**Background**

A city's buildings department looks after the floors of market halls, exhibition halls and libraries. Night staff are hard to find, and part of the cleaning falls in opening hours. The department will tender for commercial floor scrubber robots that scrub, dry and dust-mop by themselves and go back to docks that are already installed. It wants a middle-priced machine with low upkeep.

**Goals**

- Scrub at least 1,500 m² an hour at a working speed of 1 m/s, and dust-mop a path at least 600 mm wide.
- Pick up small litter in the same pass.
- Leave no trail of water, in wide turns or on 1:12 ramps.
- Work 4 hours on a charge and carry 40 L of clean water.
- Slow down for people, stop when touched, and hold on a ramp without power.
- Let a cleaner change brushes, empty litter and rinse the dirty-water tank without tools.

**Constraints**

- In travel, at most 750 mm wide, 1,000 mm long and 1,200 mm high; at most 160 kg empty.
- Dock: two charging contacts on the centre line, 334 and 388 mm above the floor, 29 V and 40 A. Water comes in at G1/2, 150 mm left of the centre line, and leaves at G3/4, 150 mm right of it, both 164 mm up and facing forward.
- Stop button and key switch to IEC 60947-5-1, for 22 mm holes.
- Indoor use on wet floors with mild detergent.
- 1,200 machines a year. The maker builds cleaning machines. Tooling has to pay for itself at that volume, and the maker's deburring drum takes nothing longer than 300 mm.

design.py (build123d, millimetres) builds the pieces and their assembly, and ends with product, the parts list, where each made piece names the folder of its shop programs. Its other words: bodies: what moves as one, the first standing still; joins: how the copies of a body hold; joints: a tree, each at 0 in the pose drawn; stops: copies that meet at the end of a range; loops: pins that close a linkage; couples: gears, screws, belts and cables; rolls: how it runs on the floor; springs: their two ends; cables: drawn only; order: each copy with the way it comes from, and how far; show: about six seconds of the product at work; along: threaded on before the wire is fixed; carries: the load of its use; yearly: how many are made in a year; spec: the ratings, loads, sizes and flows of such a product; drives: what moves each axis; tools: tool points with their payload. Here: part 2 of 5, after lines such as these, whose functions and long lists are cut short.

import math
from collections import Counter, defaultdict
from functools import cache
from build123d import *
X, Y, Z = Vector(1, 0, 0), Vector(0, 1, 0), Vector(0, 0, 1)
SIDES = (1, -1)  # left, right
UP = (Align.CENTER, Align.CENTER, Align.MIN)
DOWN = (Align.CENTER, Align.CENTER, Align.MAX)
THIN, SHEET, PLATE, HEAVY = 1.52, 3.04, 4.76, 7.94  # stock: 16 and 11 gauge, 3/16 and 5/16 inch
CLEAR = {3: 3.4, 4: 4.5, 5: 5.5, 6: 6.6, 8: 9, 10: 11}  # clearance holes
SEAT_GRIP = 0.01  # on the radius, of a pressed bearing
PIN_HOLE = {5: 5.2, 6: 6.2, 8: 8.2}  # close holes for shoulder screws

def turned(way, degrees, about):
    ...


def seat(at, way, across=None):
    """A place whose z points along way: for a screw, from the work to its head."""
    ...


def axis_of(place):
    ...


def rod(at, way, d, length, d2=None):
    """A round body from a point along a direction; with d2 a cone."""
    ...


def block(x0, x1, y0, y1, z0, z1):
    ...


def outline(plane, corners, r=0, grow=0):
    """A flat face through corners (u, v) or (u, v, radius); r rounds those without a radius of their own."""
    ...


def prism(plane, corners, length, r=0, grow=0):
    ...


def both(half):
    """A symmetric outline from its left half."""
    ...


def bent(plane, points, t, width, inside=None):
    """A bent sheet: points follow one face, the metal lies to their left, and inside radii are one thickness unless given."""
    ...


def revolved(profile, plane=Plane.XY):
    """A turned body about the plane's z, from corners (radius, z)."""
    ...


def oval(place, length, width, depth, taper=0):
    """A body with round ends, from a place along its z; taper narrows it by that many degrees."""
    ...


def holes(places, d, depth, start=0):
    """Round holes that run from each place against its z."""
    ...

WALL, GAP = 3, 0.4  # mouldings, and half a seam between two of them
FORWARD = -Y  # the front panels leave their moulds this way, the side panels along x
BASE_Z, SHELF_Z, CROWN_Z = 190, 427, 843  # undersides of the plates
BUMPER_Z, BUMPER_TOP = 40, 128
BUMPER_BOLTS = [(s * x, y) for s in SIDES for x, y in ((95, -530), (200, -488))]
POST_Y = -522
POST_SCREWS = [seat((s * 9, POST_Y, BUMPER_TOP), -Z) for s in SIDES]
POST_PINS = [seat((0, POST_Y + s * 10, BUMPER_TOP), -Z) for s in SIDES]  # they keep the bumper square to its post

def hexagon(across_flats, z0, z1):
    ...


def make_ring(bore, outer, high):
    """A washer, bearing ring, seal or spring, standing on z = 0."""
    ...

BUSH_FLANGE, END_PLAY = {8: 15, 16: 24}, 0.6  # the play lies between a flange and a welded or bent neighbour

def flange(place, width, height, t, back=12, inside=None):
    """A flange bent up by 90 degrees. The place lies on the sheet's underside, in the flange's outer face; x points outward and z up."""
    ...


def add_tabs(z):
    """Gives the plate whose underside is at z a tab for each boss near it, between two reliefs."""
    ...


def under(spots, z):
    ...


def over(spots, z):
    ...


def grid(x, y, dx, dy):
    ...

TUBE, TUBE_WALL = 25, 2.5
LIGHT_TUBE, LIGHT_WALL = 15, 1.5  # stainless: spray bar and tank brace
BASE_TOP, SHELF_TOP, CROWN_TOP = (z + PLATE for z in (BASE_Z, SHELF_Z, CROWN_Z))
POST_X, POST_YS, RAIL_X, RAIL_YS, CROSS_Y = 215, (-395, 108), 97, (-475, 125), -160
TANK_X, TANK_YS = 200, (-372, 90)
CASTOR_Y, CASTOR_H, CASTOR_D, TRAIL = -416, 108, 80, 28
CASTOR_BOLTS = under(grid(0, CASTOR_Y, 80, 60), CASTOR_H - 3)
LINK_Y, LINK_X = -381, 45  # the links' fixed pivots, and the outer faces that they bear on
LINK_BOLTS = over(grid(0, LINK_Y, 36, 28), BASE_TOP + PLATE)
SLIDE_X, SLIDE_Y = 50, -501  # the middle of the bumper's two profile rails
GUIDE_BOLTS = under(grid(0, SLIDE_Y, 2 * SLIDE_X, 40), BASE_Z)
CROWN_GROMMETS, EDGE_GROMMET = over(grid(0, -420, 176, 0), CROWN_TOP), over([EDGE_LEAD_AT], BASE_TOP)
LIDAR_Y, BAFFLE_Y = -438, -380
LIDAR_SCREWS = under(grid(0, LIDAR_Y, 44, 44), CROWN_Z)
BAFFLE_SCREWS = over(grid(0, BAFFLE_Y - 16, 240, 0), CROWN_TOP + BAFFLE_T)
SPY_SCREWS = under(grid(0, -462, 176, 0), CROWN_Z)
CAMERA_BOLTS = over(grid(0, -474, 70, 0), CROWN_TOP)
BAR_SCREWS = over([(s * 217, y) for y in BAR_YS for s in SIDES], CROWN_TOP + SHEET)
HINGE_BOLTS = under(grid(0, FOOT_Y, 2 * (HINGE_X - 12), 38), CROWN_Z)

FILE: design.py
def make_crown():
    edge = both([(132, -488), (190, -468), (230, -440), (230, 122), (175, 122), (160, 152), (116, 152), (101, 122)])
    with BuildPart() as plate:
        add(prism(Plane.XY.offset(CROWN_Z), edge, PLATE))
        add_tabs(CROWN_Z)
        add(prism(Plane.XY.offset(CROWN_Z), both([(TANK_X + 2.5, TANK_YS[0] - 2.5), (TANK_X + 2.5, TANK_YS[1] + 2.5)]), PLATE, 4), mode=Mode.SUBTRACT)
        add(holes(CROWN_GROMMETS + over([(0, LIDAR_Y)], CROWN_TOP), 20, PLATE), mode=Mode.SUBTRACT)  # cables
        add(holes(LIDAR_SCREWS + SPY_SCREWS + CAMERA_BOLTS, CLEAR[4], 5) + holes(HINGE_BOLTS, CLEAR[5], 5) + holes(BAR_SCREWS + BAFFLE_SCREWS, 4, 10),
            mode=Mode.SUBTRACT)
    return plate.part


def square_tube(length, size=TUBE, wall=TUBE_WALL):
    with BuildPart() as tube:
        with BuildSketch():
            RectangleRounded(size, size, 1.5 * wall)
            RectangleRounded(size - 2 * wall, size - 2 * wall, 0.5 * wall, mode=Mode.SUBTRACT)
        extrude(amount=length)
    return tube.part


def make_post():
    return square_tube(CROWN_Z - BASE_TOP)


def make_rail():
    return square_tube(RAIL_YS[1] - RAIL_YS[0])


def make_shelf_beam():
    return square_tube(POST_YS[1] - POST_YS[0] - TUBE)


def make_cross_beam():
    return square_tube(2 * POST_X - TUBE)


def flat_piece(corners, t, bores=(), r=0):
    """A piece cut from plate: its outline, and holes as (x, y, diameter)."""
    with BuildPart() as piece:
        extrude(outline(Plane.XY, corners, r), t)
        for x, y, d in bores:
            with Locations((x, y)):
                Cylinder(d / 2, t, align=UP, mode=Mode.SUBTRACT)
    return piece.part


def upright(x, y=0, z=0):
    """The place of a flat piece whose x runs along y and whose y runs up; its thickness starts at x."""
    return seat((x, y, z), X, Y)


def upright_pair(inner, t, y=0, z=0):
    return [upright(inner, y, z), upright(-inner - t, y, z)]


EYE_W, LUG_H = 29, 28  # an actuator's eyes, and their height over the lugs' roots
LUG_X = EYE_W / 2 + 0.5


def make_lug():
    return flat_piece([(-22, 0), (22, 0), (12, LUG_H + 12, 8), (-12, LUG_H + 12, 8)], PLATE, [(0, LUG_H, PIN_HOLE[8])])


def make_pedestal():
    with BuildPart() as pedestal:
        add(bent(Plane.XZ.offset(-CASTOR_Y - 43), [(-72, BASE_Z), (-72, CASTOR_H), (72, CASTOR_H), (72, BASE_Z)], PLATE, 86))
        add(holes(CASTOR_BOLTS, CLEAR[8], 10), mode=Mode.SUBTRACT)
    return pedestal.part


def make_castor_plate():
    with BuildPart() as plate:
        add(prism(Plane.XY.offset(CASTOR_H - 3), both([(50, CASTOR_Y - 42), (50, CASTOR_Y + 42)]), 3, 8))
        add([rod((0, CASTOR_Y, CASTOR_H - 3), -Z, 56, 5), rod((0, CASTOR_Y, CASTOR_H - 3), -Z, 12, 14),
            rod((0, CASTOR_Y, CASTOR_H - 16.2), -Z, 18, 3)])
        add(holes(CASTOR_BOLTS, CLEAR[8], 5), mode=Mode.SUBTRACT)
    return plate.part


CASTOR_AXLE = Vector(0, CASTOR_Y + TRAIL, CASTOR_D / 2)


def make_castor_fork():
    top = CASTOR_H - 8.2
    with BuildPart() as fork:
        add(rod((0, CASTOR_Y, top), -Z, 60, 7.8))
        add([prism(Plane.YZ.offset(x), [(CASTOR_Y - 20, top - 5), (CASTOR_Y + 20, top - 5), (CASTOR_AXLE.Y + 14, 28, 10),
            (CASTOR_AXLE.Y - 12, 28, 10)], 3) for x in (19, -22)])
        add(rod(CASTOR_AXLE - X * 27, X, 10, 54))
        add(rod((0, CASTOR_Y, top), -Z, 12.2, 8), mode=Mode.SUBTRACT)
    return fork.part


def make_castor_wheel():
    with BuildPart() as wheel:
        add(revolved([(5.1, -18.8), (11, -18.8), (11, -12), (30, -12), (31, -15), (CASTOR_D / 2, -15, 5), (CASTOR_D / 2, 15, 5), (31, 15), (30, 12),
            (11, 12), (11, 18.8), (5.1, 18.8)], Plane(CASTOR_AXLE, z_dir=X)))
    return wheel.part


# ---------------------------------------------------------------- drive wheels
# A wheel's z runs outward along its axle from the tyre's inner face. Cover and cap are set in sealant

WHEEL_D, WHEEL_W, WHEEL_X, HUB_D = 150, 55, 215, 130
WHEELS = [seat((s * WHEEL_X, 0, WHEEL_D / 2), X * s, Z) for s in SIDES]
MAGNET_D, STATOR_D, BRACKET_Z, AXLE_FLATS = 114, 101, -56, 13


def circle_of(count, r, z, way, start=0):
    return [seat(turned(X * r, start + 360 * k / count, Z) + Z * z, way) for k in range(count)]


HUB_SCREWS, CAP_SCREWS = circle_of(6, 61, -14, -Z), circle_of(3, 36, 54, Z)
DISC_SCREWS, BRAKE_SCREWS = circle_of(3, 20, -31, -Z), circle_of(3, 38, BRACKET_Z - HEAVY, -Z)
SHIM = 0.3  # chosen from 0.1 to 0.5, so that the bearings keep 0.1 of end play
SHELL_PROFILE = [(MAGNET_D / 2 + 0.5, -8), (HUB_D / 2 - 0.5, -8), (HUB_D / 2, -7.5), (HUB_D / 2, 54), (HUB_D / 2 - 1, 55), (58, 55), (52, 50.5),
    (14, 50.5), (14, 49), (16 - SEAT_GRIP, 49), (16 - SEAT_GRIP, 40.5), (16.5, 40), (MAGNET_D / 2 - 3, 40), (MAGNET_D / 2 - 3, 35),
    (MAGNET_D / 2, 35), (MAGNET_D / 2, -7.5)]
COVER_PROFILE = [(15.5, -28), (27.5, -28), (28, -27.5), (28, -14), (HUB_D / 2 - 0.5, -14), (HUB_D / 2, -13.5), (HUB_D / 2, -8),
    (MAGNET_D / 2 - 0.03, -8), (MAGNET_D / 2 - 0.03, -4.5), (MAGNET_D / 2 - 0.5, -4), (21.5, -4), (21 - SEAT_GRIP, -4.5), (21 - SEAT_GRIP, -16),
    (18, -16), (18, -17.5), (13, -17.5), (13, -20), (15, -20), (15, -27.5)]
CAP_PROFILE = [(0, 49.5), (13.9, 49.5), (13.9, 50.5), (47, 50.5), (47, 51.5), (43, 54), (25, 54), (24, 56), (4, 56), (0, 53.6)]
AXLE_END, AXLE_SHOULDER, LOCK_WASHER = -83, BRACKET_Z + 4, 3.4
# The axle's shoulder bears in a pressed sleeve, whose wide face the nut clamps to the bracket
AXLE_SLEEVE = [(8.15, BRACKET_Z), (17.5, BRACKET_Z), (18, BRACKET_Z + 0.5), (18, -37.5), (17.5, -37), (10.5, -37), (9.98, -37.5), (9.98, AXLE_SHOULDER),
    (8.15, AXLE_SHOULDER)]
AXLE_PROFILE = [(4.3, AXLE_END), (7, AXLE_END), (8, AXLE_END + 1), (8, AXLE_SHOULDER), (9.6, AXLE_SHOULDER), (10, AXLE_SHOULDER + 1), (10, -4), (13, -4),
    (13, 6), (11, 6),
    (11, 38.7), (10.2, 40 - SHIM), (7.5, 40 - SHIM), (7.5, 48.2), (7, 48.8), (0, 48.8), (0, 2.08), (4.3, -0.5)]
CABLE_HOLE, CABLE_HOLE_D, FLATS_END = Vector(0, 0, 0.5), 7, BRACKET_Z + 2
KEY_SIZE, KEY_AT_AXLE = (20, 6, 6), seat((7.5, 0, 18), X, Z)  # DIN 6885 A


def make_hub_shell():
    with BuildPart() as shell:
        add(revolved(SHELL_PROFILE))
        add(holes(HUB_SCREWS, 4, 12, 6) + holes(CAP_SCREWS, 4, 15), mode=Mode.SUBTRACT)
    return shell.part


def make_hub_cover():
    with BuildPart() as cover:
        add(revolved(COVER_PROFILE))
        add(holes(HUB_SCREWS, CLEAR[4], 6) + holes(DISC_SCREWS, 4, 10, 3), mode=Mode.SUBTRACT)
    return cover.part


def make_hub_cap():
    with BuildPart() as cap:
        add(revolved(CAP_PROFILE))
        add(holes(CAP_SCREWS, CLEAR[4], 5), mode=Mode.SUBTRACT)
    return cap.part


def make_axle():
    with BuildPart() as axle:
        add(revolved(AXLE_PROFILE))
        add([block(-10, 10, s * AXLE_FLATS / 2, s * 10, AXLE_END, FLATS_END) for s in SIDES], mode=Mode.SUBTRACT)
        add(rod(CABLE_HOLE, X, CABLE_HOLE_D, 15), mode=Mode.SUBTRACT)  # the cable's way to the stator, potted once the cable is in
        add(oval(KEY_AT_AXLE, *KEY_SIZE), mode=Mode.SUBTRACT)
    return axle.part


def make_axle_sleeve():
    with BuildPart() as sleeve:
        add(revolved(AXLE_SLEEVE))
    return sleeve.part


def make_stator_key():
    with BuildPart() as key:
        with BuildSketch():
            SlotOverall(*KEY_SIZE[:2])
        extrude(amount=KEY_SIZE[2])
    return key.part


def make_tyre():
    with BuildPart() as tyre:
        add(revolved([(HUB_D / 2, 0), (WHEEL_D / 2, 0, 6), (WHEEL_D / 2, WHEEL_W - 1, 6), (HUB_D / 2, WHEEL_W - 1)]))
    return tyre.part


def make_wheel_stator():
    with BuildPart() as stator:
        add(revolved([(10.99, 6), (32, 6), (32, 1), (STATOR_D / 2, 1), (STATOR_D / 2, 35), (32, 35), (32, 30), (10.99, 30)]))
        with PolarLocations(STATOR_D / 2, 27):
            Box(20, 2, 80, mode=Mode.SUBTRACT)
        add(block(0, 13.8, -KEY_SIZE[1] / 2, KEY_SIZE[1] / 2, 0, 40), mode=Mode.SUBTRACT)  # keyway
    return stator.part


def make_encoder_head():
    with BuildPart() as head:
        add(block(-30, -22, -8, 8, -1, 6))
    return head.part


SPLINES, SPLINE_TIP, SPLINE_ROOT, DISC_Z = 12, 27.8, 25.8, (-34.1, -28.9)


def make_brake_hub():
    with BuildPart() as hub:
        add(revolved([(13, -28), (SPLINE_TIP, -28), (SPLINE_TIP, -35), (24.3, -35), (24.3, -31), (13, -31)]))
        with PolarLocations(SPLINE_ROOT + 2, SPLINES):
            Box(4, 6, 80, mode=Mode.SUBTRACT)
        add(holes(DISC_SCREWS, CLEAR[4], 5), mode=Mode.SUBTRACT)
    return hub.part


def make_brake_disc():
    """It floats along the hub's splines, and is clamped on both faces."""
    with BuildPart() as disc:
        with BuildSketch(Plane.XY.offset(DISC_Z[0])):
            Circle(46)
            Circle(SPLINE_TIP + 0.1, mode=Mode.SUBTRACT)
            with PolarLocations(SPLINE_ROOT + 2.1, SPLINES):
                Rectangle(4, 5.9)
        extrude(amount=DISC_Z[1] - DISC_Z[0])
    return disc.part


def make_brake_body():
    """Magnet, armature and counter plate in one housing, with the gap set by its maker; its lip seal runs on the hub cover's boss."""
    low, high = DISC_Z[0] - 0.2, DISC_Z[1] + 0.2
    with BuildPart() as body:
        add(revolved([(18.2, BRACKET_Z), (50, BRACKET_Z), (50, -19), (28.1, -19), (28.1, high), (47, high), (47, low), (28.3, low), (28.3, -36.5),
            (18.2, -36.5)]))
        add(holes(BRAKE_SCREWS, 5, 12, HEAVY), mode=Mode.SUBTRACT)
    return body.part


def make_wheel_bracket():
    top = BASE_Z - WHEEL_D / 2
    with BuildPart() as bracket:
        extrude(outline(Plane.XY.offset(BRACKET_Z), [(top, -62), (top, 62), (70, 48), (-40, 48, 20), (-40, -48, 20), (70, -48)]), -HEAVY)
        add(rod((0, 0, BRACKET_Z), -Z, 16.3, HEAVY) & block(-10, 10, -AXLE_FLATS / 2 - 0.1, AXLE_FLATS / 2 + 0.1, -70, -50), mode=Mode.SUBTRACT)
        add(holes(BRAKE_SCREWS, 6, 10), mode=Mode.SUBTRACT)
    return bracket.part


GUSSET_X = WHEEL_X + BRACKET_Z - HEAVY


def make_gusset():
    reach = GUSSET_X - RAIL_X - TUBE / 2
    return flat_piece([(0, 0), (reach, 0), (reach, TUBE), (8, 62), (0, 62)], PLATE)


# ---------------------------------------------------------------- actuators

# Each has a potentiometer, and end switches that are set to its lift's range: 191 and 246 pin to pin for the deck, 225 and 261 for the squeegee
ACTUATOR_IN, ACTUATOR_TOP = 188, SHELF_Z - LUG_H  # pin to pin when drawn in; the upper pin's height


def actuator_eye(z):
    return rod((-EYE_W / 2, 0, z), X, 18, EYE_W)


def make_actuator_housing():
    """It hangs from its upper pin, which lies along x; the motor stands at +y."""
    with BuildPart() as housing:
        add([actuator_eye(0), block(-9, 9, -7, 7, -16, 0), oval(seat((0, 19, -14), -Z, Y), 80, 42, 30), rod((0, 38, -44), -Z, 36, 62),
            rod((0, 0, -44), -Z, 28, ACTUATOR_IN - 66)])
        add([rod((-20, 0, 0), X, 8.1, 40), rod((0, 0, -44), -Z, 18.2, ACTUATOR_IN)], mode=Mode.SUBTRACT)
    return housing.part


def make_actuator_rod():
    """Its origin is the lower pin."""
    with BuildPart() as piston:
        add([actuator_eye(0), rod((0, 0, 4), Z, 18, ACTUATOR_IN - 48.2)])
        add(rod((-20, 0, 0), X, 8.1, 40), mode=Mode.SUBTRACT)
    return piston.part


# ---------------------------------------------------------------- brush deck, drawn raised

DECK_LIFT, DECK_Y, DECK_HALF, ROOF_Z, DECK_X = 45, -254, 88, 150, 246
ROLLER_D, ROLLER_L, ROLLER_PITCH = 80, 488, 84
ROLLER_Z, MOTOR_RISE, MOTOR_SLOT = DECK_LIFT + ROLLER_D / 2, 104, (-3, 1.5)  # the motor slides down to take the belt, and up to tension it
BELT_PITCH, MOTOR_TEETH, ROLLER_TEETH, BELT_W = 5, 20, 24, 9  # HTD 5M, 67 teeth; the rollers make 580 rpm and 2.1 N m
DECK_OUT, COVER_X, COVER_T = DECK_X + PLATE, 276, SHEET
DECK_ENDS = [Pos(0, DECK_Y, ROLLER_Z) * Rot(0, 0, a) * Plane.YZ.location for a in (0, 180)]  # x along the deck, y up, z outward
HOUSING_HOLE, ROLLER_U = 34.4, -ROLLER_PITCH / 2  # each end drives one roller: the left end the front one
HOUSINGS = [Pos(ROLLER_U, 0, DECK_OUT), Pos(-ROLLER_U, 0, DECK_OUT + PLATE)]  # in the deck's side, and in the door
SIDE_LOW, DOOR_KNOB, DOOR_PINS = 10 - ROLLER_D / 2, over([(55, 54)], DECK_OUT + PLATE), over(grid(55, 54, 46, 0), DECK_X)
DOWEL_D, DOWEL_SEAT, DOWEL_PLAY = 6, 5.98, 6.1
GUARD_RADII, GUARD_WALL, GUARD_DEPTH = (30, 33.5), 2, 21.6  # the belt's guard, round roller and motor
GUARD_SCREWS = over([(-66, 48), (37, 81)], DECK_OUT + GUARD_WALL)
HOUSING_SCREWS, MOTOR_SCREWS = circle_of(3, 22, 2, Z, 90), [Pos(0, MOTOR_RISE) * p for p in circle_of(4, 24, DECK_OUT, Z, 45)]
COVER_SCREWS = [seat((s * (DECK_HALF + COVER_T), 50, 234), X * s) for s in SIDES]
SKIRT_T, SKIRT_V, STRIP_T = 4, (2 - ROLLER_D / 2, 30), 1.9
SKIRT_STUDS = over([(u, -3) for u in (-66, 0, 66)], COVER_X)
LINK_L, LINK_ZS = 125, (218, 298)
LINK_ANGLE = math.degrees(math.asin(DECK_LIFT / 2 / LINK_L))
LINKS = [Pos(0, LINK_Y, z) * Rot(LINK_ANGLE, 0, 0) for z in LINK_ZS]
LINK_TIPS = [(link * Pos(0, LINK_L, 0)).position for link in LINKS]
FLOAT_Y, FLOAT_RISE, BUFFER_L = -206, 30, 15  # two springs add 30 to 135 N to the deck's 170 N of weight
FLOAT_TOP, FLOAT_SEATS = ROOF_Z + FLOAT_RISE, over(grid(0, FLOAT_Y, 72, 0), ROOF_Z)
DECK_BUFFER, FLOAT = seat((0, FLOAT_Y, ROOF_Z), Z), FLOAT_RISE - PLATE - BUFFER_L
DECK_PIN = Vector(0, FLOAT_Y, FLOAT_TOP + LUG_H)
SPRAY_Y, SPRAY_Z, SPRAY_L = DECK_Y - 68, ROOF_Z - SHEET - LIGHT_TUBE / 2, 480
JET_D, JETS = 1.2, under([(30 * k - 225, SPRAY_Y) for k in range(16)], SPRAY_Z - LIGHT_TUBE / 2)
NIPPLES, NIPPLE_L = over(grid(0, SPRAY_Y, 240, 0), ROOF_Z), 24
TRAY_HALF, TRAY_YS, TRAY_Z, TRAY_TOP, TRAY_LIP, TRAY_WALL = 205, (-158.3, -96.7), DECK_LIFT + 13, ROOF_Z - 10, 28, 2.5
TRAY_Y, TRAY_PEG, TRAY_DRAINS = sum(TRAY_YS) / 2, (-188, 4, 4), (92, 150)  # the peg's x, diameter and height; the middle and length of each row of slots
CRADLE_SCREWS = over(grid(0, DECK_Y + DECK_HALF - 22, 320, 0), ROOF_Z + THIN)


def make_hood():
    front, rear = DECK_Y - DECK_HALF, DECK_Y + DECK_HALF
    with BuildPart() as hood:
        add(bent(Plane.YZ.offset(-DECK_X), [(rear, ROOF_Z - 26), (rear, ROOF_Z), (front, ROOF_Z), (front, DECK_LIFT + 14)], SHEET, 2 * DECK_X))
        add(block(-TRAY_HALF - 9, TRAY_HALF + 9, rear - 10, rear, 0, ROOF_Z), mode=Mode.SUBTRACT)  # the litter flies through here into the tray
        add(holes([e * p for e in DECK_ENDS for p in COVER_SCREWS] + CRADLE_SCREWS, CLEAR[5], 8), mode=Mode.SUBTRACT)
        add(holes([DECK_BUFFER], CLEAR[4], 5) + holes(NIPPLES, CLEAR[8], 5) + holes(FLOAT_SEATS, PIN_HOLE[6], 5), mode=Mode.SUBTRACT)
    return hood.part


def make_pressure_plate():
    """It carries the actuator's lugs, and slides on two shoulder screws."""
    edge = both([(23, FLOAT_Y - 26, 3), (26, FLOAT_Y - 11, 3), (47, FLOAT_Y - 11, 8), (47, FLOAT_Y + 11, 8), (26, FLOAT_Y + 11, 3),
        (23, FLOAT_Y + 26, 3)])
    return flat_piece(edge, PLATE, [(p.position.X, FLOAT_Y, 8.6) for p in FLOAT_SEATS])


def make_deck_side():
    """It bears one roller, and is open over the end of the other."""
    half, top, lintel = DECK_HALF - 0.5, ROOF_Z - ROLLER_Z, ROLLER_D / 2 + 3
    edge = [(-half, SIDE_LOW, 4), (0, SIDE_LOW, 4), (0, 12, 20), (15, lintel, 8), (half, lintel, 4),
        *both([(half, top, 4), (56, top, 4), (33, MOTOR_RISE + 36, 16)])]
    with BuildPart() as side:
        extrude(outline(Plane.XY.offset(DECK_X), edge), PLATE)
        with BuildSketch(Plane.XY.offset(DECK_X)):
            for u, v, width in [(0, MOTOR_RISE, 26.4), *((p.position.X, p.position.Y, CLEAR[5]) for p in MOTOR_SCREWS)]:
                with Locations((u, v + sum(MOTOR_SLOT) / 2)):
                    SlotCenterToCenter(MOTOR_SLOT[1] - MOTOR_SLOT[0], width, rotation=90)
        extrude(amount=PLATE, mode=Mode.SUBTRACT)
        add(holes(HOUSINGS[:1], HOUSING_HOLE, 6) + holes([HOUSINGS[0] * p for p in HOUSING_SCREWS] + GUARD_SCREWS, 4, 10), mode=Mode.SUBTRACT)
        add(holes(DOOR_KNOB, 5, 10) + holes(DOOR_PINS, DOWEL_SEAT, 10, -6), mode=Mode.SUBTRACT)
    return side.part


def make_roller_door():
    """It sits on two dowels under one knob, clear of the belt; with its bearing it comes off, and the brush slides off its shaft."""
    top = ROOF_Z - ROLLER_Z - 3
    with BuildPart() as door:
        extrude(outline(Plane.XY.offset(DECK_OUT), [(-4, SIDE_LOW), (DECK_HALF - 1, SIDE_LOW), (DECK_HALF - 1, top), (20, top), (-4, 8)], 4), PLATE)
        add(holes(HOUSINGS[1:], HOUSING_HOLE, 6) + holes([HOUSINGS[1] * p for p in HOUSING_SCREWS], 4, 10), mode=Mode.SUBTRACT)
        add(holes(DOOR_KNOB, CLEAR[5], 6) + holes(DOOR_PINS, DOWEL_PLAY, 10, -10), mode=Mode.SUBTRACT)
    return door.part


@cache
def make_dowel(length):
    with BuildPart() as dowel:
        Cylinder(DOWEL_D / 2, length, align=UP)
        chamfer(dowel.edges().filter_by(GeomType.CIRCLE), 0.5)
    return dowel.part


SEAL_W, LAND_R = 7, 6.97  # a lip seal 14 x 28 stands between each bearing and the brush
HOUSING_PROFILE = [(12, 2), (26.5, 2), (27, 1.5), (27, 0), (17, 0), (17, -15.5), (16.5, -16), (14.5, -16), (14 - SEAT_GRIP, -15.5),
    (14 - SEAT_GRIP, SEAL_W - 8), (12, SEAL_W - 8)]
SHAFT_HEX, SHAFT_SHOULDER, PULLEY_Z = 14, DECK_OUT - 16, DECK_OUT + 6
IDLE_SHOULDER, SLIP_R, TIGHT_R = 1 - SHAFT_SHOULDER - PLATE, 5.99, 6.005  # the door's bearing slips on, 1 short of its shoulder; the other sits on k5
SHAFT_ENDS = (IDLE_SHOULDER - SEAL_W - 12, PULLEY_Z + 13)
SHAFT_PROFILE = [
    (0, SHAFT_ENDS[0]), (5, SHAFT_ENDS[0]), (SLIP_R, SHAFT_ENDS[0] + 2), (SLIP_R, IDLE_SHOULDER - SEAL_W), (LAND_R - 0.4, IDLE_SHOULDER - SEAL_W),
    (LAND_R, IDLE_SHOULDER - SEAL_W + 1), (LAND_R, IDLE_SHOULDER), (8.2, IDLE_SHOULDER),
    (8.2, SHAFT_SHOULDER - 1), (LAND_R, SHAFT_SHOULDER - 1), (LAND_R, SHAFT_SHOULDER + SEAL_W), (TIGHT_R, SHAFT_SHOULDER + SEAL_W),
    (TIGHT_R, SHAFT_SHOULDER + SEAL_W + 8), (SLIP_R, SHAFT_SHOULDER + SEAL_W + 9), (SLIP_R, SHAFT_ENDS[1] - 0.5), (5.5, SHAFT_ENDS[1]),
    (0, SHAFT_ENDS[1]),
]


def make_bearing_housing():
    with BuildPart() as housing:
        add(revolved(HOUSING_PROFILE))
        add(holes(HOUSING_SCREWS, CLEAR[4], 2), mode=Mode.SUBTRACT)
    return housing.part


def make_roller_shaft():
    """Hexagon bar that drives the brush, with bearing journals; a spring pin holds the pulley."""
    with BuildPart() as shaft:
        add(hexagon(SHAFT_HEX, *SHAFT_ENDS))
        add(revolved(SHAFT_PROFILE), mode=Mode.INTERSECT)
        add(rod((0, -7, PULLEY_Z + 6), Y, 4, 14), mode=Mode.SUBTRACT)
    return shaft.part


def make_roller():
    half, r = ROLLER_L / 2, ROLLER_D / 2
    with BuildPart() as roller:
        add(revolved([(0, IDLE_SHOULDER), (18, IDLE_SHOULDER), (18, -half), (r, -half), (r, half), (18, half), (18, SHAFT_SHOULDER - 0.6),
            (0, SHAFT_SHOULDER - 0.6)]))
        add(hexagon(SHAFT_HEX + 0.2, -half, half), mode=Mode.SUBTRACT)
        with PolarLocations(r, 12, 15):
            Box(28, 6, ROLLER_L, mode=Mode.SUBTRACT)  # between the rows of bristles
    return roller.part


def tip_radius(teeth):
    return teeth * BELT_PITCH / (2 * math.pi) - 0.57


def pulley(teeth, bore):
    r = tip_radius(teeth)
    with BuildPart() as wheel:
        with BuildSketch(Plane.XY.offset(1)):
            Circle(r)
            with PolarLocations(r - 0.5, teeth):
                Circle(1.5, mode=Mode.SUBTRACT)
        extrude(amount=BELT_W + 1)
        add([rod((0, 0, z), Z, 2 * r + 5, 1) for z in (0, BELT_W + 2)])
        Hole(bore / 2)
    return wheel.part


PULLEY_HUB, SET_SCREW = 5.5, seat((8.5, 0, -2.5), X)


def make_motor_pulley():
    """A set screw in its hub bears on the shaft's flat."""
    with BuildPart() as wheel:
        add([pulley(MOTOR_TEETH, 8.02), Pos(0, 0, -PULLEY_HUB) * make_ring(8.02, 18, PULLEY_HUB)])
        add(holes([SET_SCREW], 4, 6, -0.5), mode=Mode.SUBTRACT)
    return wheel.part


def make_set_screw():
    with BuildPart() as screw:
        add(revolved([(0, -5), (1.55, -5), (2, -4.5), (2, 0), (0, 0)]))
        add(hexagon(2, -2, 0), mode=Mode.SUBTRACT)
    return screw.part


def make_roller_pulley():
    with BuildPart() as wheel:
        add(pulley(ROLLER_TEETH, 12))
        add(rod((0, -40, 6), Y, 4, 80), mode=Mode.SUBTRACT)  # spring pin
    return wheel.part


def belt_loop(r0, r1):
    """A loop round the roller's and the motor's axes, at those radii."""
    low, high = Vector(ROLLER_U, 0), Vector(0, MOTOR_RISE)
    way, lean = (high - low).normalized(), math.degrees(math.acos((r0 - r1) / (high - low).length))
    a, b = turned(way, lean, Z), turned(way, -lean, Z)
    return Wire([Edge.make_three_point_arc(low + a * r0, low - way * r0, low + b * r0), Edge.make_line(low + b * r0, high + b * r1),
        Edge.make_three_point_arc(high + b * r1, high + way * r1, high + a * r1), Edge.make_line(high + a * r1, low + a * r0)])


def make_belt():
    r0, r1 = tip_radius(ROLLER_TEETH), tip_radius(MOTOR_TEETH)
    with BuildPart() as belt:
        extrude(Face(belt_loop(r0 + 1.6, r1 + 1.6), [belt_loop(r0, r1)]), BELT_W, dir=Z)
    return belt.part


def make_brush_motor():
    with BuildPart() as motor:
        add(revolved([(0, DECK_X - 128), (28, DECK_X - 128), (32, DECK_X - 124), (32, DECK_X), (13, DECK_X), (13, DECK_X + 3), (4.1, DECK_X + 3),
            (4.1, DECK_X - 100), (0, DECK_X - 100)]))
        add(holes([Pos(0, -MOTOR_RISE) * p for p in MOTOR_SCREWS], 5, 9, PLATE), mode=Mode.SUBTRACT)
    return motor.part


def make_brush_motor_shaft():
    with BuildPart() as shaft:
        add(rod((0, 0, DECK_X - 99.9), Z, 8, PULLEY_Z + 12 - DECK_X + 99.9))
        add(block(3.5, 5, -4, 4, DECK_OUT, PULLEY_Z + 13), mode=Mode.SUBTRACT)
    return shaft.part


def make_belt_cover():
    """It carries the skirt, and slides off once its two thumb screws are slack."""
    half, low, top, root = DECK_HALF + COVER_T, 14 - ROLLER_D / 2, ROOF_Z - ROLLER_Z, 222
    with BuildPart() as cover:
        add(bent(Plane.XZ.offset(-top), [(half, root), (half, COVER_X), (-half, COVER_X), (-half, root)], COVER_T, top - low))
        add([oval(seat((p.position.X, p.position.Y, root), -axis_of(p), Z), 2 * (p.position.Z - root) + CLEAR[5], CLEAR[5], COVER_T)
            for p in COVER_SCREWS], mode=Mode.SUBTRACT)
    return cover.part


def make_thumb_screw():
    with BuildPart() as screw:  # its knurl is not drawn
        add(revolved([(0, -10), (2.5, -10), (2.5, 0), (10, 0), (10, 3.4), (9.4, 4), (0, 4)]))
    return screw.part


def guard_body(wall=0):
    mouth = Face(Pos(0, 0, DECK_OUT) * belt_loop(*(r - wall for r in GUARD_RADII)))
    body = Solid.extrude_taper(mouth, Z * (GUARD_DEPTH - wall), 1)
    return body.fillet(3 - wall, body.edges().group_by(Axis.Z)[-1])


def make_belt_guard():
    """A cup that shuts belt and pulleys in all round; it is set in sealant on the deck's side."""
    with BuildPart() as guard:
        add(guard_body())
        add([Pos(p.position - Z * GUARD_WALL) * prism(Plane.XY, [(-7 * s, -7, 3), (-7 * s, 7, 3), (23 * s, 7), (23 * s, -7)], GUARD_WALL)
            for p, s in zip(GUARD_SCREWS, SIDES)])
        add([guard_body(GUARD_WALL), *holes(GUARD_SCREWS, CLEAR[4], GUARD_WALL)], mode=Mode.SUBTRACT)
    return guard.part


def make_skirt():
    notches = [c for u in range(-63, 64, 21) for c in ((u - 2, SKIRT_V[0]), (u - 2, SKIRT_V[0] + 6), (u + 2, SKIRT_V[0] + 6), (u + 2, SKIRT_V[0]))]
    return flat_piece([(-DECK_HALF - 4, SKIRT_V[0]), *notches, (DECK_HALF, SKIRT_V[0]), (DECK_HALF, SKIRT_V[1]), (-DECK_HALF - 4, SKIRT_V[1])],
        SKIRT_T, [(p.position.X, p.position.Y, CLEAR[5]) for p in SKIRT_STUDS])


def make_skirt_strip():
    return flat_piece(both([(80, -12), (80, 6)]), STRIP_T, [(p.position.X, p.position.Y, CLEAR[5]) for p in SKIRT_STUDS], 3)


def make_tower():
    y, top = LINK_TIPS[0].Y, LINK_TIPS[1].Z + 14
    return flat_piece([(y - 38, ROOF_Z), (y + 38, ROOF_Z), (y + 14, top, 10), (y - 14, top, 10)], PLATE,
        [(tip.Y, tip.Z, PIN_HOLE[6]) for tip in LINK_TIPS])


def make_link_bracket():
    top = LINK_ZS[1] + 14
    with BuildPart() as bracket:
        add(flange(Pos(LINK_X, 0, BASE_TOP), 52, top - BASE_TOP, PLATE, LINK_X - 6))
        add([rod((LINK_X, 0, z), -X, PIN_HOLE[6], PLATE) for z in LINK_ZS], mode=Mode.SUBTRACT)
        add(holes([Pos(0, -LINK_Y) * p for p in LINK_BOLTS], CLEAR[6], PLATE), mode=Mode.SUBTRACT)
    return bracket.part


LINK_IN = LINK_X + 1 + END_PLAY  # the arms' inner faces, past the bushes' flanges


def make_link_arm():
    with BuildPart() as arm:
        with BuildSketch():
            with Locations((LINK_L / 2, 0)):
                SlotCenterToCenter(LINK_L, 26)
            with Locations((0, 0), (LINK_L, 0)):
                Circle(5, mode=Mode.SUBTRACT)
        extrude(amount=PLATE)
    return arm.part


def make_link_tube():
    return square_tube(2 * LINK_IN, 20)

def make_spray_bar():
    """Sixteen jets wet the front roller over its whole length."""
    with BuildPart() as bar:
        add(seat((-SPRAY_L / 2, SPRAY_Y, SPRAY_Z), X, Y) * square_tube(SPRAY_L, LIGHT_TUBE, LIGHT_WALL))
        add(holes(JETS, JET_D, 3) + holes(NIPPLES, PIN_HOLE[8], NIPPLE_L), mode=Mode.SUBTRACT)
    return bar.part


def make_tube_plug():
    square = lambda size: both([(size / 2, -size / 2), (size / 2, size / 2)])
    with BuildPart() as plug:
        add([prism(Plane.XY, square(LIGHT_TUBE), 2, 1.5 * LIGHT_WALL),
            prism(Plane.XY.offset(-8), square(LIGHT_TUBE - 2 * LIGHT_WALL + 0.08), 8, 0.5 * LIGHT_WALL)])
    return plug.part


def make_feed_nipple():
    """A hollow screw, set in sealant, that holds the spray bar and feeds it."""
    with BuildPart() as nipple:
        add([hexagon(13, 0, 8), rod((0, 0, 0), -Z, 8, NIPPLE_L), rod((0, 0, 8), Z, 7, 14)])
        add([rod((0, 0, 22), -Z, 4, 36), rod((-5, 0, SPRAY_Z - ROOF_Z), X, 3.5, 10)], mode=Mode.SUBTRACT)
    return nipple.part


def make_tray_cradle():
    """The tray slides into it from the right side, like a drawer."""
    front, rear = TRAY_YS[0] - 0.7, TRAY_YS[1] + 0.7
    section = [(CRADLE_SCREWS[0].position.Y - 9, ROOF_Z), (rear, ROOF_Z), (rear, TRAY_Z), (front, TRAY_Z), (front, TRAY_Z + 9)]
    with BuildPart() as cradle:
        add(bent(Plane.YZ.offset(-TRAY_HALF - 3), section, THIN, 2 * TRAY_HALF + 6))
        add([oval(seat((s * TRAY_DRAINS[0], TRAY_Y, TRAY_Z), -Z, X), TRAY_DRAINS[1] + 16, 32, THIN) for s in SIDES], mode=Mode.SUBTRACT)
        add(holes(CRADLE_SCREWS, CLEAR[5], THIN) + holes(over([(TRAY_PEG[0], TRAY_Y)], TRAY_Z), TRAY_PEG[1] + 1, THIN), mode=Mode.SUBTRACT)
    return cradle.part


def tray_body(wall=0):
    mouth = outline(Plane.XY.offset(TRAY_TOP), both([(TRAY_HALF, y) for y in TRAY_YS]), 9, -wall)
    body = Solid.extrude_taper(-mouth, -Z * (TRAY_TOP - TRAY_Z - wall), 1)
    return body.fillet(4.5 - wall, body.edges().group_by(Axis.Z)[0])


def tray_mouth():
    return prism(Plane.XZ.offset(-TRAY_Y), both([(TRAY_HALF - 14, TRAY_Z + TRAY_LIP, 6), (TRAY_HALF - 11, TRAY_TOP + 1)]), 40)


def make_debris_tray():
    """A trough with a low front wall, drain slots and a grip; its peg drops into the cradle's floor, so it is lifted and drawn out."""
    with BuildPart() as tray:
        add([tray_body(), rod((TRAY_PEG[0], TRAY_Y, TRAY_Z), -Z, *TRAY_PEG[1:], TRAY_PEG[1] - 0.6)])
        with BuildSketch(Plane.XY.offset(TRAY_TOP)), Locations((-TRAY_HALF - 20, TRAY_Y)):
            RectangleRounded(70, 42, 8)
            with Locations((-12, 0)):
                Circle(13, mode=Mode.SUBTRACT)
        extrude(amount=-TRAY_WALL)
        add([tray_body(TRAY_WALL), tray_mouth()], mode=Mode.SUBTRACT)
        with Locations(*((s * TRAY_DRAINS[0], TRAY_Y, TRAY_Z) for s in SIDES)), GridLocations(TRAY_DRAINS[1] / 10, 1, 10, 1):
            Box(2.5, 24, 10, mode=Mode.SUBTRACT)
    return tray.part


# ---------------------------------------------------------------- squeegee, drawn on the floor

BLADE_R, BLADE_Y, BLADE_T, BLADE_H, BLADE_HALF = 714, 296, 4, 68, 28  # the rear blade's outer face and half angle
FRONT_R, FRONT_Y, FRONT_H, FRONT_HALF = 2400, 244, 60, 6.5  # the front blade's face on the beam; it closes to 8 on the rear blade, so that the air comes in fast
BEAM_Z, BEAM_TOP, BEAM_WALL, BEAM_HALF = 34, 68, 5, 22.8
BAND_Z, BAND_H, REAR_BAND_HALF, FRONT_BAND_HALF = 48, 22, 26, 5.3
REAR_CENTRE, FRONT_CENTRE = Vector(0, BLADE_Y - BLADE_R), Vector(0, FRONT_Y - FRONT_R)
PORT_Y, PORT_D, STUB_TOP, DECKING_TOP = 268, 38, 109, BEAM_TOP + PLATE  # 38 mm suction hose
GUARD_AT, GUARD_Z, GUARD_D, GUARD_H = (290, 215), 92, 96, 25
SUPPORT_AT, SUPPORT_D = (232, 286), 40
SWING_Y, SWING, SWING_TOP = 70, 20, DECKING_TOP + HEAVY
ARM_PIVOT, ARM_PIN, ARM_LIFT = Vector(0, -60, 120), Vector(0, 112, 150), 8
# At work the actuator's pin stands part way down a slot: the squeegee lies on the floor by its weight, and follows it 24 down and 36 up.
ARM_FLOAT, ARM_SLOT = 12, 30
CENTRING_PIN, CENTRING_POST = Vector(0, 114, 99), Vector(0, 212, SWING_TOP)  # a spring between them is shortest with the squeegee straight
# The squeegee rocks about y under the swing plate, so that its blades lie on the floor at both ends; the rocker's lug stops it.
ROCK, ROCKER_Y, ROCK_WING = 3, 200, 44
HOOK = 5.25  # from a pin's axis to the spring that is hooked round it
CENTRING_AT = seat(CENTRING_PIN + Y * HOOK, Y)
HANGER_X = RAIL_X - TUBE / 2 - PLATE


def round_the(centre, r, degrees, z=0):
    return centre + turned(Y * r, -degrees, Z) + Z * z


def arc(centre, r, half, z=0):
    return Edge.make_three_point_arc(*(round_the(centre, r, a, z) for a in (-half, 0, half)))


def crescent(rear, front, z):
    """The face between two arcs."""
    a, b = arc(*rear[:2], -rear[2], z), arc(*front, z)
    return Face(Wire([a, Edge.make_line(a @ 1, b @ 0), b, Edge.make_line(b @ 1, a @ 0)]))


def curved_strip(centre, r0, r1, half, z0, z1):
    return Solid.extrude(crescent((centre, r1, half), (centre, r0, half), z0), Z * (z1 - z0))


REAR_SCREWS = [seat(round_the(REAR_CENTRE, BLADE_R + THIN, a, BAND_Z), turned(Y, -a, Z)) for a in (-20, -12, -4, 4, 12, 20)]
FRONT_SCREWS = [seat(round_the(FRONT_CENTRE, FRONT_R - BLADE_T - THIN, a, BAND_Z), -turned(Y, -a, Z)) for a in (-5, -3, -1, 1, 3, 5)]
DECKING_SCREWS = over([(s * x, y) for s in SIDES for x, y in ((120, 261), (215, 247))], DECKING_TOP)
MOUNT_KNOBS = over(grid(0, 264, 150, 0), SWING_TOP)
STOP_R, STOP_HEAD = 45, 13
STOP_ANGLE = SWING + math.degrees(math.asin((EYE_W / 2 + 0.5 + PLATE + STOP_HEAD / 2) / STOP_R))
SWING_STOPS = [seat(round_the(Y * SWING_Y, STOP_R, s * STOP_ANGLE, SWING_TOP), Z) for s in SIDES]


def beam_body(wall=0):
    plan = crescent((REAR_CENTRE, BLADE_R - BLADE_T - wall, BEAM_HALF - 0.7 * wall), (FRONT_CENTRE, FRONT_R + wall, FRONT_HALF - 0.19 * wall), BEAM_Z)
    return Solid.extrude_taper(plan, Z * (BEAM_TOP - BEAM_Z - 1.4 * wall), 1)


def beam_casting():
    with BuildPart() as beam:
        add(beam_body())
        hollow = beam_body(BEAM_WALL)
        add(hollow.fillet(3, hollow.edges().filter_by(lambda edge: edge.center().Z > BEAM_Z + 1)), mode=Mode.SUBTRACT)
        add(rod((0, PORT_Y, BEAM_TOP - 1), Z, PORT_D + 0.6, STUB_TOP - BEAM_TOP + 1, PORT_D - 1.2))
        add(rod((0, PORT_Y, BEAM_TOP - 8), Z, 30.8, 50, 28.6), mode=Mode.SUBTRACT)
    return beam.part


def make_squeegee_beam():
    with BuildPart() as beam:
        add(beam_casting())
        add(holes(REAR_SCREWS + FRONT_SCREWS, 5, 13) + holes(DECKING_SCREWS, 6, 14), mode=Mode.SUBTRACT)
    return beam.part


def make_rear_blade():
    with BuildPart() as blade:
        add(curved_strip(REAR_CENTRE, BLADE_R - BLADE_T, BLADE_R, BLADE_HALF, 0, BLADE_H))
        add(holes(REAR_SCREWS, CLEAR[5], 8), mode=Mode.SUBTRACT)
    return blade.part


FRONT_NOTCHES = (-4, -2, 0, 2, 4)


def make_front_blade():
    with BuildPart() as blade:
        add(curved_strip(FRONT_CENTRE, FRONT_R - BLADE_T, FRONT_R, FRONT_HALF, 0, FRONT_H))
        add(holes(FRONT_SCREWS, CLEAR[5], 8), mode=Mode.SUBTRACT)
        add([Pos(FRONT_CENTRE) * Rot(0, 0, a) * block(-3, 3, FRONT_R - 8, FRONT_R + 4, 0, 8) for a in FRONT_NOTCHES], mode=Mode.SUBTRACT)  # water gets in here
    return blade.part


def make_rear_band():
    with BuildPart() as band:
        add(curved_strip(REAR_CENTRE, BLADE_R, BLADE_R + THIN, REAR_BAND_HALF, BAND_Z - BAND_H / 2, BAND_Z + BAND_H / 2))
        add(holes(REAR_SCREWS, CLEAR[5], 4, -1), mode=Mode.SUBTRACT)
    return band.part


def make_front_band():
    with BuildPart() as band:
        add(curved_strip(FRONT_CENTRE, FRONT_R - BLADE_T - THIN, FRONT_R - BLADE_T, FRONT_BAND_HALF, BAND_Z - BAND_H / 2, BAND_Z + BAND_H / 2))
        add(holes(FRONT_SCREWS, CLEAR[5], 4, -1), mode=Mode.SUBTRACT)
    return band.part


def make_squeegee_plate():
    edge = both([(110, 238, 200), (250, 222, 30), (282, 193, 14), (312, 199, 14), (308, 237, 10), (262, 252, 14), (252, 304, 14), (212, 304, 14),
        (200, 266, 10), (90, 294, 200)])
    bores = [(0, PORT_Y, PORT_D + 2), *((p.position.X, p.position.Y, CLEAR[6]) for p in DECKING_SCREWS)]
    return flat_piece(edge, PLATE, bores + [(s * x, y, d) for s in SIDES for (x, y), d in ((GUARD_AT, 8.2), (SUPPORT_AT, CLEAR[8]))])


GUARD_TOP, GUARD_THREAD = GUARD_Z + GUARD_H - 1.8, 22
WING_Z, WING_L = 136, 35  # the wings pass under the rear panels with the squeegee raised, swung and rocked
GUARD_POST = [(0, -PLATE), (3.4, -PLATE), (4, 0.6 - PLATE), (4, 0), (11, 0), (11, GUARD_Z - DECKING_TOP - 0.2), (6.95, GUARD_Z - DECKING_TOP - 0.2),
    (6.95, GUARD_TOP - DECKING_TOP - 0.5), (6.45, GUARD_TOP - DECKING_TOP), (0, GUARD_TOP - DECKING_TOP)]
GUARD_PROFILE = [(7.05, 0), (GUARD_D / 2 - 1.5, 0), (GUARD_D / 2, 1.5), (GUARD_D / 2, GUARD_H - 1.5), (GUARD_D / 2 - 1.5, GUARD_H), (31, GUARD_H),
    (29, GUARD_H - 2), (7.05, GUARD_H - 2)]
SLEEVE_PROFILE = [(4.3, 0), (17, 0), (18, 1), (18, 45), (17, 46), (4.3, 46)]


def make_guard_post():
    with BuildPart() as post:
        add(revolved(GUARD_POST))
        add(holes(over([(0, 0)], GUARD_TOP - DECKING_TOP), 8, GUARD_THREAD), mode=Mode.SUBTRACT)
    return post.part


def make_guard_roller():
    with BuildPart() as roller:
        add(revolved(GUARD_PROFILE))
    return roller.part


def make_wing_screw():
    with BuildPart() as screw:
        Cylinder(6.5, 7, align=UP)
        add(prism(Plane.XZ.offset(-1.5), both([(5, 1), (15, 5, 2), (14, 12, 2), (5, 7)]), 3))
        Cylinder(4, WING_L, align=DOWN)
    return screw.part


def make_adjuster_sleeve():
    with BuildPart() as sleeve:
        add(revolved(SLEEVE_PROFILE))
    return sleeve.part


STEM_TOP = 140


def make_support_fork():
    """A fixed castor on an M8 stem; its origin is on the floor."""
    r = SUPPORT_D / 2
    with BuildPart() as fork:
        add([block(-12, 12, -11, 11, 2 * r + 2, 2 * r + 7), rod((0, 0, 2 * r + 7), Z, 8, STEM_TOP - 2 * r - 7), rod((-12, 0, r), X, 6, 24)])
        add([prism(Plane.YZ.offset(x), [(-11, 2 * r + 3), (-7, r - 7, 5), (7, r - 7, 5), (11, 2 * r + 3)], 2.5) for x in (9.5, -12)])
    return fork.part


def make_support_wheel():
    with BuildPart() as wheel:
        add(revolved([(3.1, -9.3), (7, -9.3), (7, -8), (SUPPORT_D / 2, -8, 3), (SUPPORT_D / 2, 8, 3), (7, 8), (7, 9.3), (3.1, 9.3)],
            Plane((0, 0, SUPPORT_D / 2), z_dir=X)))
    return wheel.part


def make_swing_plate():
    edge = both([(24, SWING_Y - 24, 12), (54, SWING_Y + 20, 20), (ROCK_WING + 3, ROCKER_Y - 2, 3), (23, ROCKER_Y - 2, 3), (23, ROCKER_Y - 12, 3)])
    return flat_piece(edge, HEAVY, [(0, SWING_Y, 14.2), *((p.position.X, p.position.Y, 8) for p in SWING_STOPS)])


def make_rocker_plate():
    """Its slots open to the rear, so that a snagged squeegee pulls free."""
    x, y = MOUNT_KNOBS[0].position.X, MOUNT_KNOBS[0].position.Y
    edge = both([(ROCK_WING, ROCKER_Y, 10), (x + 22, 240, 15), (x + 22, y + 18, 5), (x + 4.5, y + 18),
        (x + 4.5, y - 4.6, 4), (x - 4.5, y - 4.6, 4), (x - 4.5, y + 18), (x - 22, y + 18, 5), (34, 236, 12)])
    return flat_piece(edge, HEAVY, [(0, CENTRING_POST.Y, 6)])


def make_rocker_lug():
    r, tilt = HUB_OD / 2, math.radians(ROCK)
    wing = (r - ROCK_WING * math.sin(tilt)) / math.cos(tilt)
    return flat_piece(both([(14, -17, 8), (ROCK_WING, 0, 4), (ROCK_WING, wing), (20, wing), (20, r + HEAVY)]), HEAVY, [(0, 0, 14.2)])


HUB_Z, HUB_H, HUB_OD = SWING_TOP + 1.1, 44, EYE_W + 1
PIVOT_PROFILE = [(0, -HEAVY), (6.5, -HEAVY), (7, 0.5 - HEAVY), (7, 0), (7.98, 0), (7.98, HUB_H + 1.7), (7.5, HUB_H + 2.2), (0, HUB_H + 2.2)]
HUB_PROFILE = [(9.5, 0), (HUB_OD / 2, 0), (HUB_OD / 2, HUB_H), (9.5, HUB_H), (9, HUB_H - 0.5), (9, 0.5)]
CROSS_HALF = HANGER_X - 1 - END_PLAY
CROSS_PROFILE = [(0, -CROSS_HALF), (9.5, -CROSS_HALF), (10, 0.5 - CROSS_HALF), (10, CROSS_HALF - 0.5), (9.5, CROSS_HALF), (0, CROSS_HALF)]
PIVOT_THREAD, CROSS_THREAD = 16, 16
PIVOTS = [Pos(0, SWING_Y, SWING_TOP), seat((0, ROCKER_Y - HEAVY, DECKING_TOP - HUB_OD / 2), FORWARD, X)]  # swing and rock: the same pivot, bushes and screw
HUB_RISE = HUB_Z - SWING_TOP
PIVOT_SEAT, CROSS_SEATS = over([(0, 0)], HUB_H + 2.2), [seat(Z * s * CROSS_HALF, Z * s) for s in SIDES]


def make_swing_pivot():
    with BuildPart() as pivot:
        add(revolved(PIVOT_PROFILE))
        add(holes(PIVOT_SEAT, 8, PIVOT_THREAD), mode=Mode.SUBTRACT)
    return pivot.part


def make_swing_hub():
    with BuildPart() as hub:
        add(revolved(HUB_PROFILE))
    return hub.part


def make_rocker_hub():
    return make_swing_hub()


def make_cross_shaft():
    with BuildPart() as shaft:
        add(revolved(CROSS_PROFILE))
        add(holes(CROSS_SEATS, 6, CROSS_THREAD), mode=Mode.SUBTRACT)
    return shaft.part


def make_lift_arm():
    edge = [(ARM_PIVOT.Y - 18, ARM_PIVOT.Z - 18, 12), (20, HUB_Z + 3), (ARM_PIN.Y + 14, HUB_Z + 3), (ARM_PIN.Y + 14, ARM_PIN.Z + 13, 10),
        (ARM_PIN.Y - 14, ARM_PIN.Z + 13, 10), (ARM_PIN.Y - 22, HUB_Z + HUB_H - 4, 8), (30, HUB_Z + HUB_H - 4),
        (ARM_PIVOT.Y - 18, ARM_PIVOT.Z + 20, 12)]
    with BuildPart() as arm:
        add(flat_piece(edge, PLATE, [(ARM_PIVOT.Y, ARM_PIVOT.Z, 20.3), (CENTRING_PIN.Y, CENTRING_PIN.Z, PIN_HOLE[8])]))
        with BuildSketch(), Locations((ARM_PIN.Y, ARM_PIN.Z - ARM_SLOT / 2)):
            SlotOverall(ARM_SLOT + 8, 8.6, rotation=90)
        extrude(amount=PLATE, mode=Mode.SUBTRACT)
    return arm.part


def make_hanger():
    return flat_piece([(-28, BASE_Z), (-16, ARM_PIVOT.Z - 16, 12), (16, ARM_PIVOT.Z - 16, 12), (28, BASE_Z)], PLATE, [(0, ARM_PIVOT.Z, 10)])


# ---------------------------------------------------------------- bumper carriage and mop

BUMP, MOP_LIFT, MOP_CLEAR = 12, 20, 14  # strokes, and the raised mop over the floor
STOP_X, STOP_Y = 200, -428  # at the end of its stroke the carrier meets two stops on the frame, so that no blow goes through the post
GUIDE_YS, SLIDE_Z = (-545, -447), BASE_TOP + SHEET
SLIDE_RAIL, SLIDE_BLOCK, SLIDE_H = (15, 74, 10), (32, 58.8, 12), 16  # miniature profile rail 15, with long carriages
RAILS, BLOCKS = (over(grid(0, y, 2 * SLIDE_X, 0), SLIDE_Z) for y in (SLIDE_Y, SLIDE_Y - BUMP / 2))
CARRIAGE_Y, CARRIAGE = GUIDE_YS[0] + SHEET, (140, 64, 16)
CARRIAGE_REAR, PUSH_Z, CARRIAGE_TOP = CARRIAGE_Y + CARRIAGE[1], SLIDE_Z + SLIDE_H + CARRIAGE[2] / 2, SLIDE_Z + SLIDE_H + CARRIAGE[2]
BLOCK_HOLES, SCREW_SINK = grid(0, 0, 25, 25), (6, 3.5)
CARRIAGE_SCREWS = [place * p for place in BLOCKS for p in over(BLOCK_HOLES, SLIDE_H + CARRIAGE[2] - SCREW_SINK[1])]
COLUMN_SCREWS = over(grid(0, POST_Y, 54, 22), CARRIAGE_TOP + 4)
COLUMN_BORE, COLUMN_THREAD = 32, 12
SPRING_X, SPRING_POCKET = 12, (12, 16)
SPRING_SEATS = [seat((s * SPRING_X, CARRIAGE_REAR - SPRING_POCKET[1], PUSH_Z), Y) for s in SIDES]
SPRING_L = GUIDE_YS[1] - SHEET - CARRIAGE_REAR + SPRING_POCKET[1]
STOP_NUTS = [seat((s * SPRING_X, GUIDE_YS[1], PUSH_Z), Y, X) for s in SIDES]  # a screw in each guides a spring
SWITCHES, SWITCH_L = [seat((s * 31, GUIDE_YS[1], PUSH_Z), Y, X) for s in SIDES], 40
SWITCH_TIP = CARRIAGE_REAR + BUMP + 0.5 - GUIDE_YS[1]  # set by its nuts: it trips after 2.5 of the stroke, and is never touched
CARRIER_TOP, MOP_Z, MOP_PIN = BUMPER_TOP + SHEET, 40, 16
MOP_FLOAT = MOP_PIN - SHEET  # the mop's plate hangs loose on four shoulder screws: it lies on the floor with its own 13 N, and drags with under 10


def make_bumper_guide():
    with BuildPart() as guide:
        add(bent(Plane.YZ.offset(-CARRIAGE[0] / 2),
            [(GUIDE_YS[0], PUSH_Z + 14), (GUIDE_YS[0], BASE_TOP), (GUIDE_YS[1], BASE_TOP), (GUIDE_YS[1], PUSH_Z + 14)], SHEET, CARRIAGE[0]))
        add(prism(Plane.XY.offset(BASE_Z), both([(19, GUIDE_YS[0] - 1), (19, POST_Y + BUMP + 19)]), 60), mode=Mode.SUBTRACT)
        add(holes(GUIDE_BOLTS, CLEAR[4], 9) + holes(SWITCHES, 12.5, 4) + holes(STOP_NUTS, CLEAR[6], 4), mode=Mode.SUBTRACT)
    return guide.part


RAIL_THREADS = under(grid(0, 0, 0, 40), 0)


def make_slide_rail():
    with BuildPart() as rail:
        Box(*SLIDE_RAIL, align=UP)
        add(holes(RAIL_THREADS, 4, 8), mode=Mode.SUBTRACT)
    return rail.part


def make_slide_block():
    with BuildPart() as runner:
        with Locations((0, 0, SLIDE_H)):
            Box(*SLIDE_BLOCK, align=DOWN)
        Box(SLIDE_RAIL[0] + 0.1, SLIDE_RAIL[1], SLIDE_RAIL[2] + 0.05, align=UP, mode=Mode.SUBTRACT)
        add(holes(over(BLOCK_HOLES, SLIDE_H), 3, 4), mode=Mode.SUBTRACT)
    return runner.part


def make_carriage():
    with BuildPart() as carriage:
        with Locations((0, CARRIAGE_Y + CARRIAGE[1] / 2, PUSH_Z)):
            Box(*CARRIAGE)
        add([rod(p.position, Y, *SPRING_POCKET) for p in SPRING_SEATS] + [rod((0, POST_Y, CARRIAGE_TOP), -Z, COLUMN_BORE, CARRIAGE[2])],
            mode=Mode.SUBTRACT)
        add([rod(p.position, Z, *SCREW_SINK) for p in CARRIAGE_SCREWS] + holes(CARRIAGE_SCREWS, CLEAR[3], CARRIAGE[2]), mode=Mode.SUBTRACT)
        add(holes(COLUMN_SCREWS, 4, COLUMN_THREAD, 4), mode=Mode.SUBTRACT)
    return carriage.part


def make_mop_column():
    with BuildPart() as column:
        add([prism(Plane.XY.offset(CARRIAGE_TOP), both([(33, POST_Y - 19), (33, POST_Y + 19)]), 4, 4),
            prism(Plane.XY.offset(CARRIAGE_TOP), both([(20, POST_Y - 19), (20, POST_Y + 19)]), 72, 6)])
        add(rod((0, POST_Y, CARRIAGE_TOP + 72), Z, 32, 26))
        add([rod((0, POST_Y, CARRIAGE_TOP), Z, 31.2, 60.2)] + holes(COLUMN_SCREWS, CLEAR[4], 4), mode=Mode.SUBTRACT)
    return column.part


def make_mop_post():
    with BuildPart() as post:
        add(rod((0, POST_Y, CARRIER_TOP), Z, 31, CARRIAGE_TOP + 60 - CARRIER_TOP))
        add(holes(POST_SCREWS, 6, 16, SHEET) + holes(POST_PINS, DOWEL_D, 15, SHEET), mode=Mode.SUBTRACT)
    return post.part


def make_bumper_switch():
    with BuildPart() as switch:
        add(rod((0, 0, SWITCH_TIP), Z, 12, SWITCH_L))
    return switch.part


SPRINGS = {  # outer diameter, wire, active coils, free and fitted length, ends
    "Bumper spring": (11.4, 1, 10, 57, SPRING_L, "closed"),
    "Deck spring": (14, 1.5, 5, 28, FLOAT_RISE - PLATE, "closed"),
    "Centring spring": (16, 2.5, 20, 72, CENTRING_POST.Y - CENTRING_PIN.Y - 2 * HOOK, "hooks"),
}


def coil(name):
    outer, wire, _, _, fitted, _ = SPRINGS[name]
    with BuildPart() as spring:
        Cylinder(outer / 2, fitted, align=UP)
        Hole(outer / 2 - wire)
    return spring.part


def make_bumper_spring():
    return coil("Bumper spring")


def make_deck_spring():
    return coil("Deck spring")


def make_centring_spring():
    return coil("Centring spring")


def make_deck_buffer():
    with BuildPart() as buffer:
        add([rod((0, 0, 0), Z, 15, BUFFER_L), rod((0, 0, 0), -Z, 4, 10)])
    return buffer.part


def make_bumper_carrier():
    edge = both([(146, -563, 10), (258, -474, 6), (STOP_X + 16, STOP_Y - BUMP, 6), (STOP_X - 16, STOP_Y - BUMP, 6), (170, -472, 20), (70, -502, 30)])
    bores = [(x, y, CLEAR[6]) for x, y in BUMPER_BOLTS + [(p.position.X, POST_Y) for p in POST_SCREWS]]
    return flat_piece(edge, SHEET, bores + [(0, p.position.Y, DOWEL_SEAT) for p in POST_PINS])


def make_bumper_stop():
    low = BUMPER_TOP - MOP_LIFT - 6
    return flat_piece([(STOP_Y, BASE_Z), (STOP_Y, low, 3), (STOP_Y + 16, low, 3), (STOP_Y + 64, BASE_Z)], HEAVY)


SPACER_Z = MOP_Z + MOP_FLOAT
SPACER_L, SPACER_HEX = BUMPER_TOP - WALL - SPACER_Z, 13
SPACER_SEATS = [seat(Z * SPACER_L, Z), seat((0, 0, 0), -Z)]
MOP_PLAN = both([(140, -556, 30), (324, -478, 100), (324, -382, 18), (295, -382, 14), (227, -460, 40), (70, -507, 40)])
FRINGE, FRINGE_H = 11, 9  # it stands out round the plate, to the mopping width of 670


def make_mop_spacer():
    with BuildPart() as spacer:
        add(hexagon(SPACER_HEX, 0, SPACER_L))
        add(holes(SPACER_SEATS, 6, 14), mode=Mode.SUBTRACT)
    return spacer.part
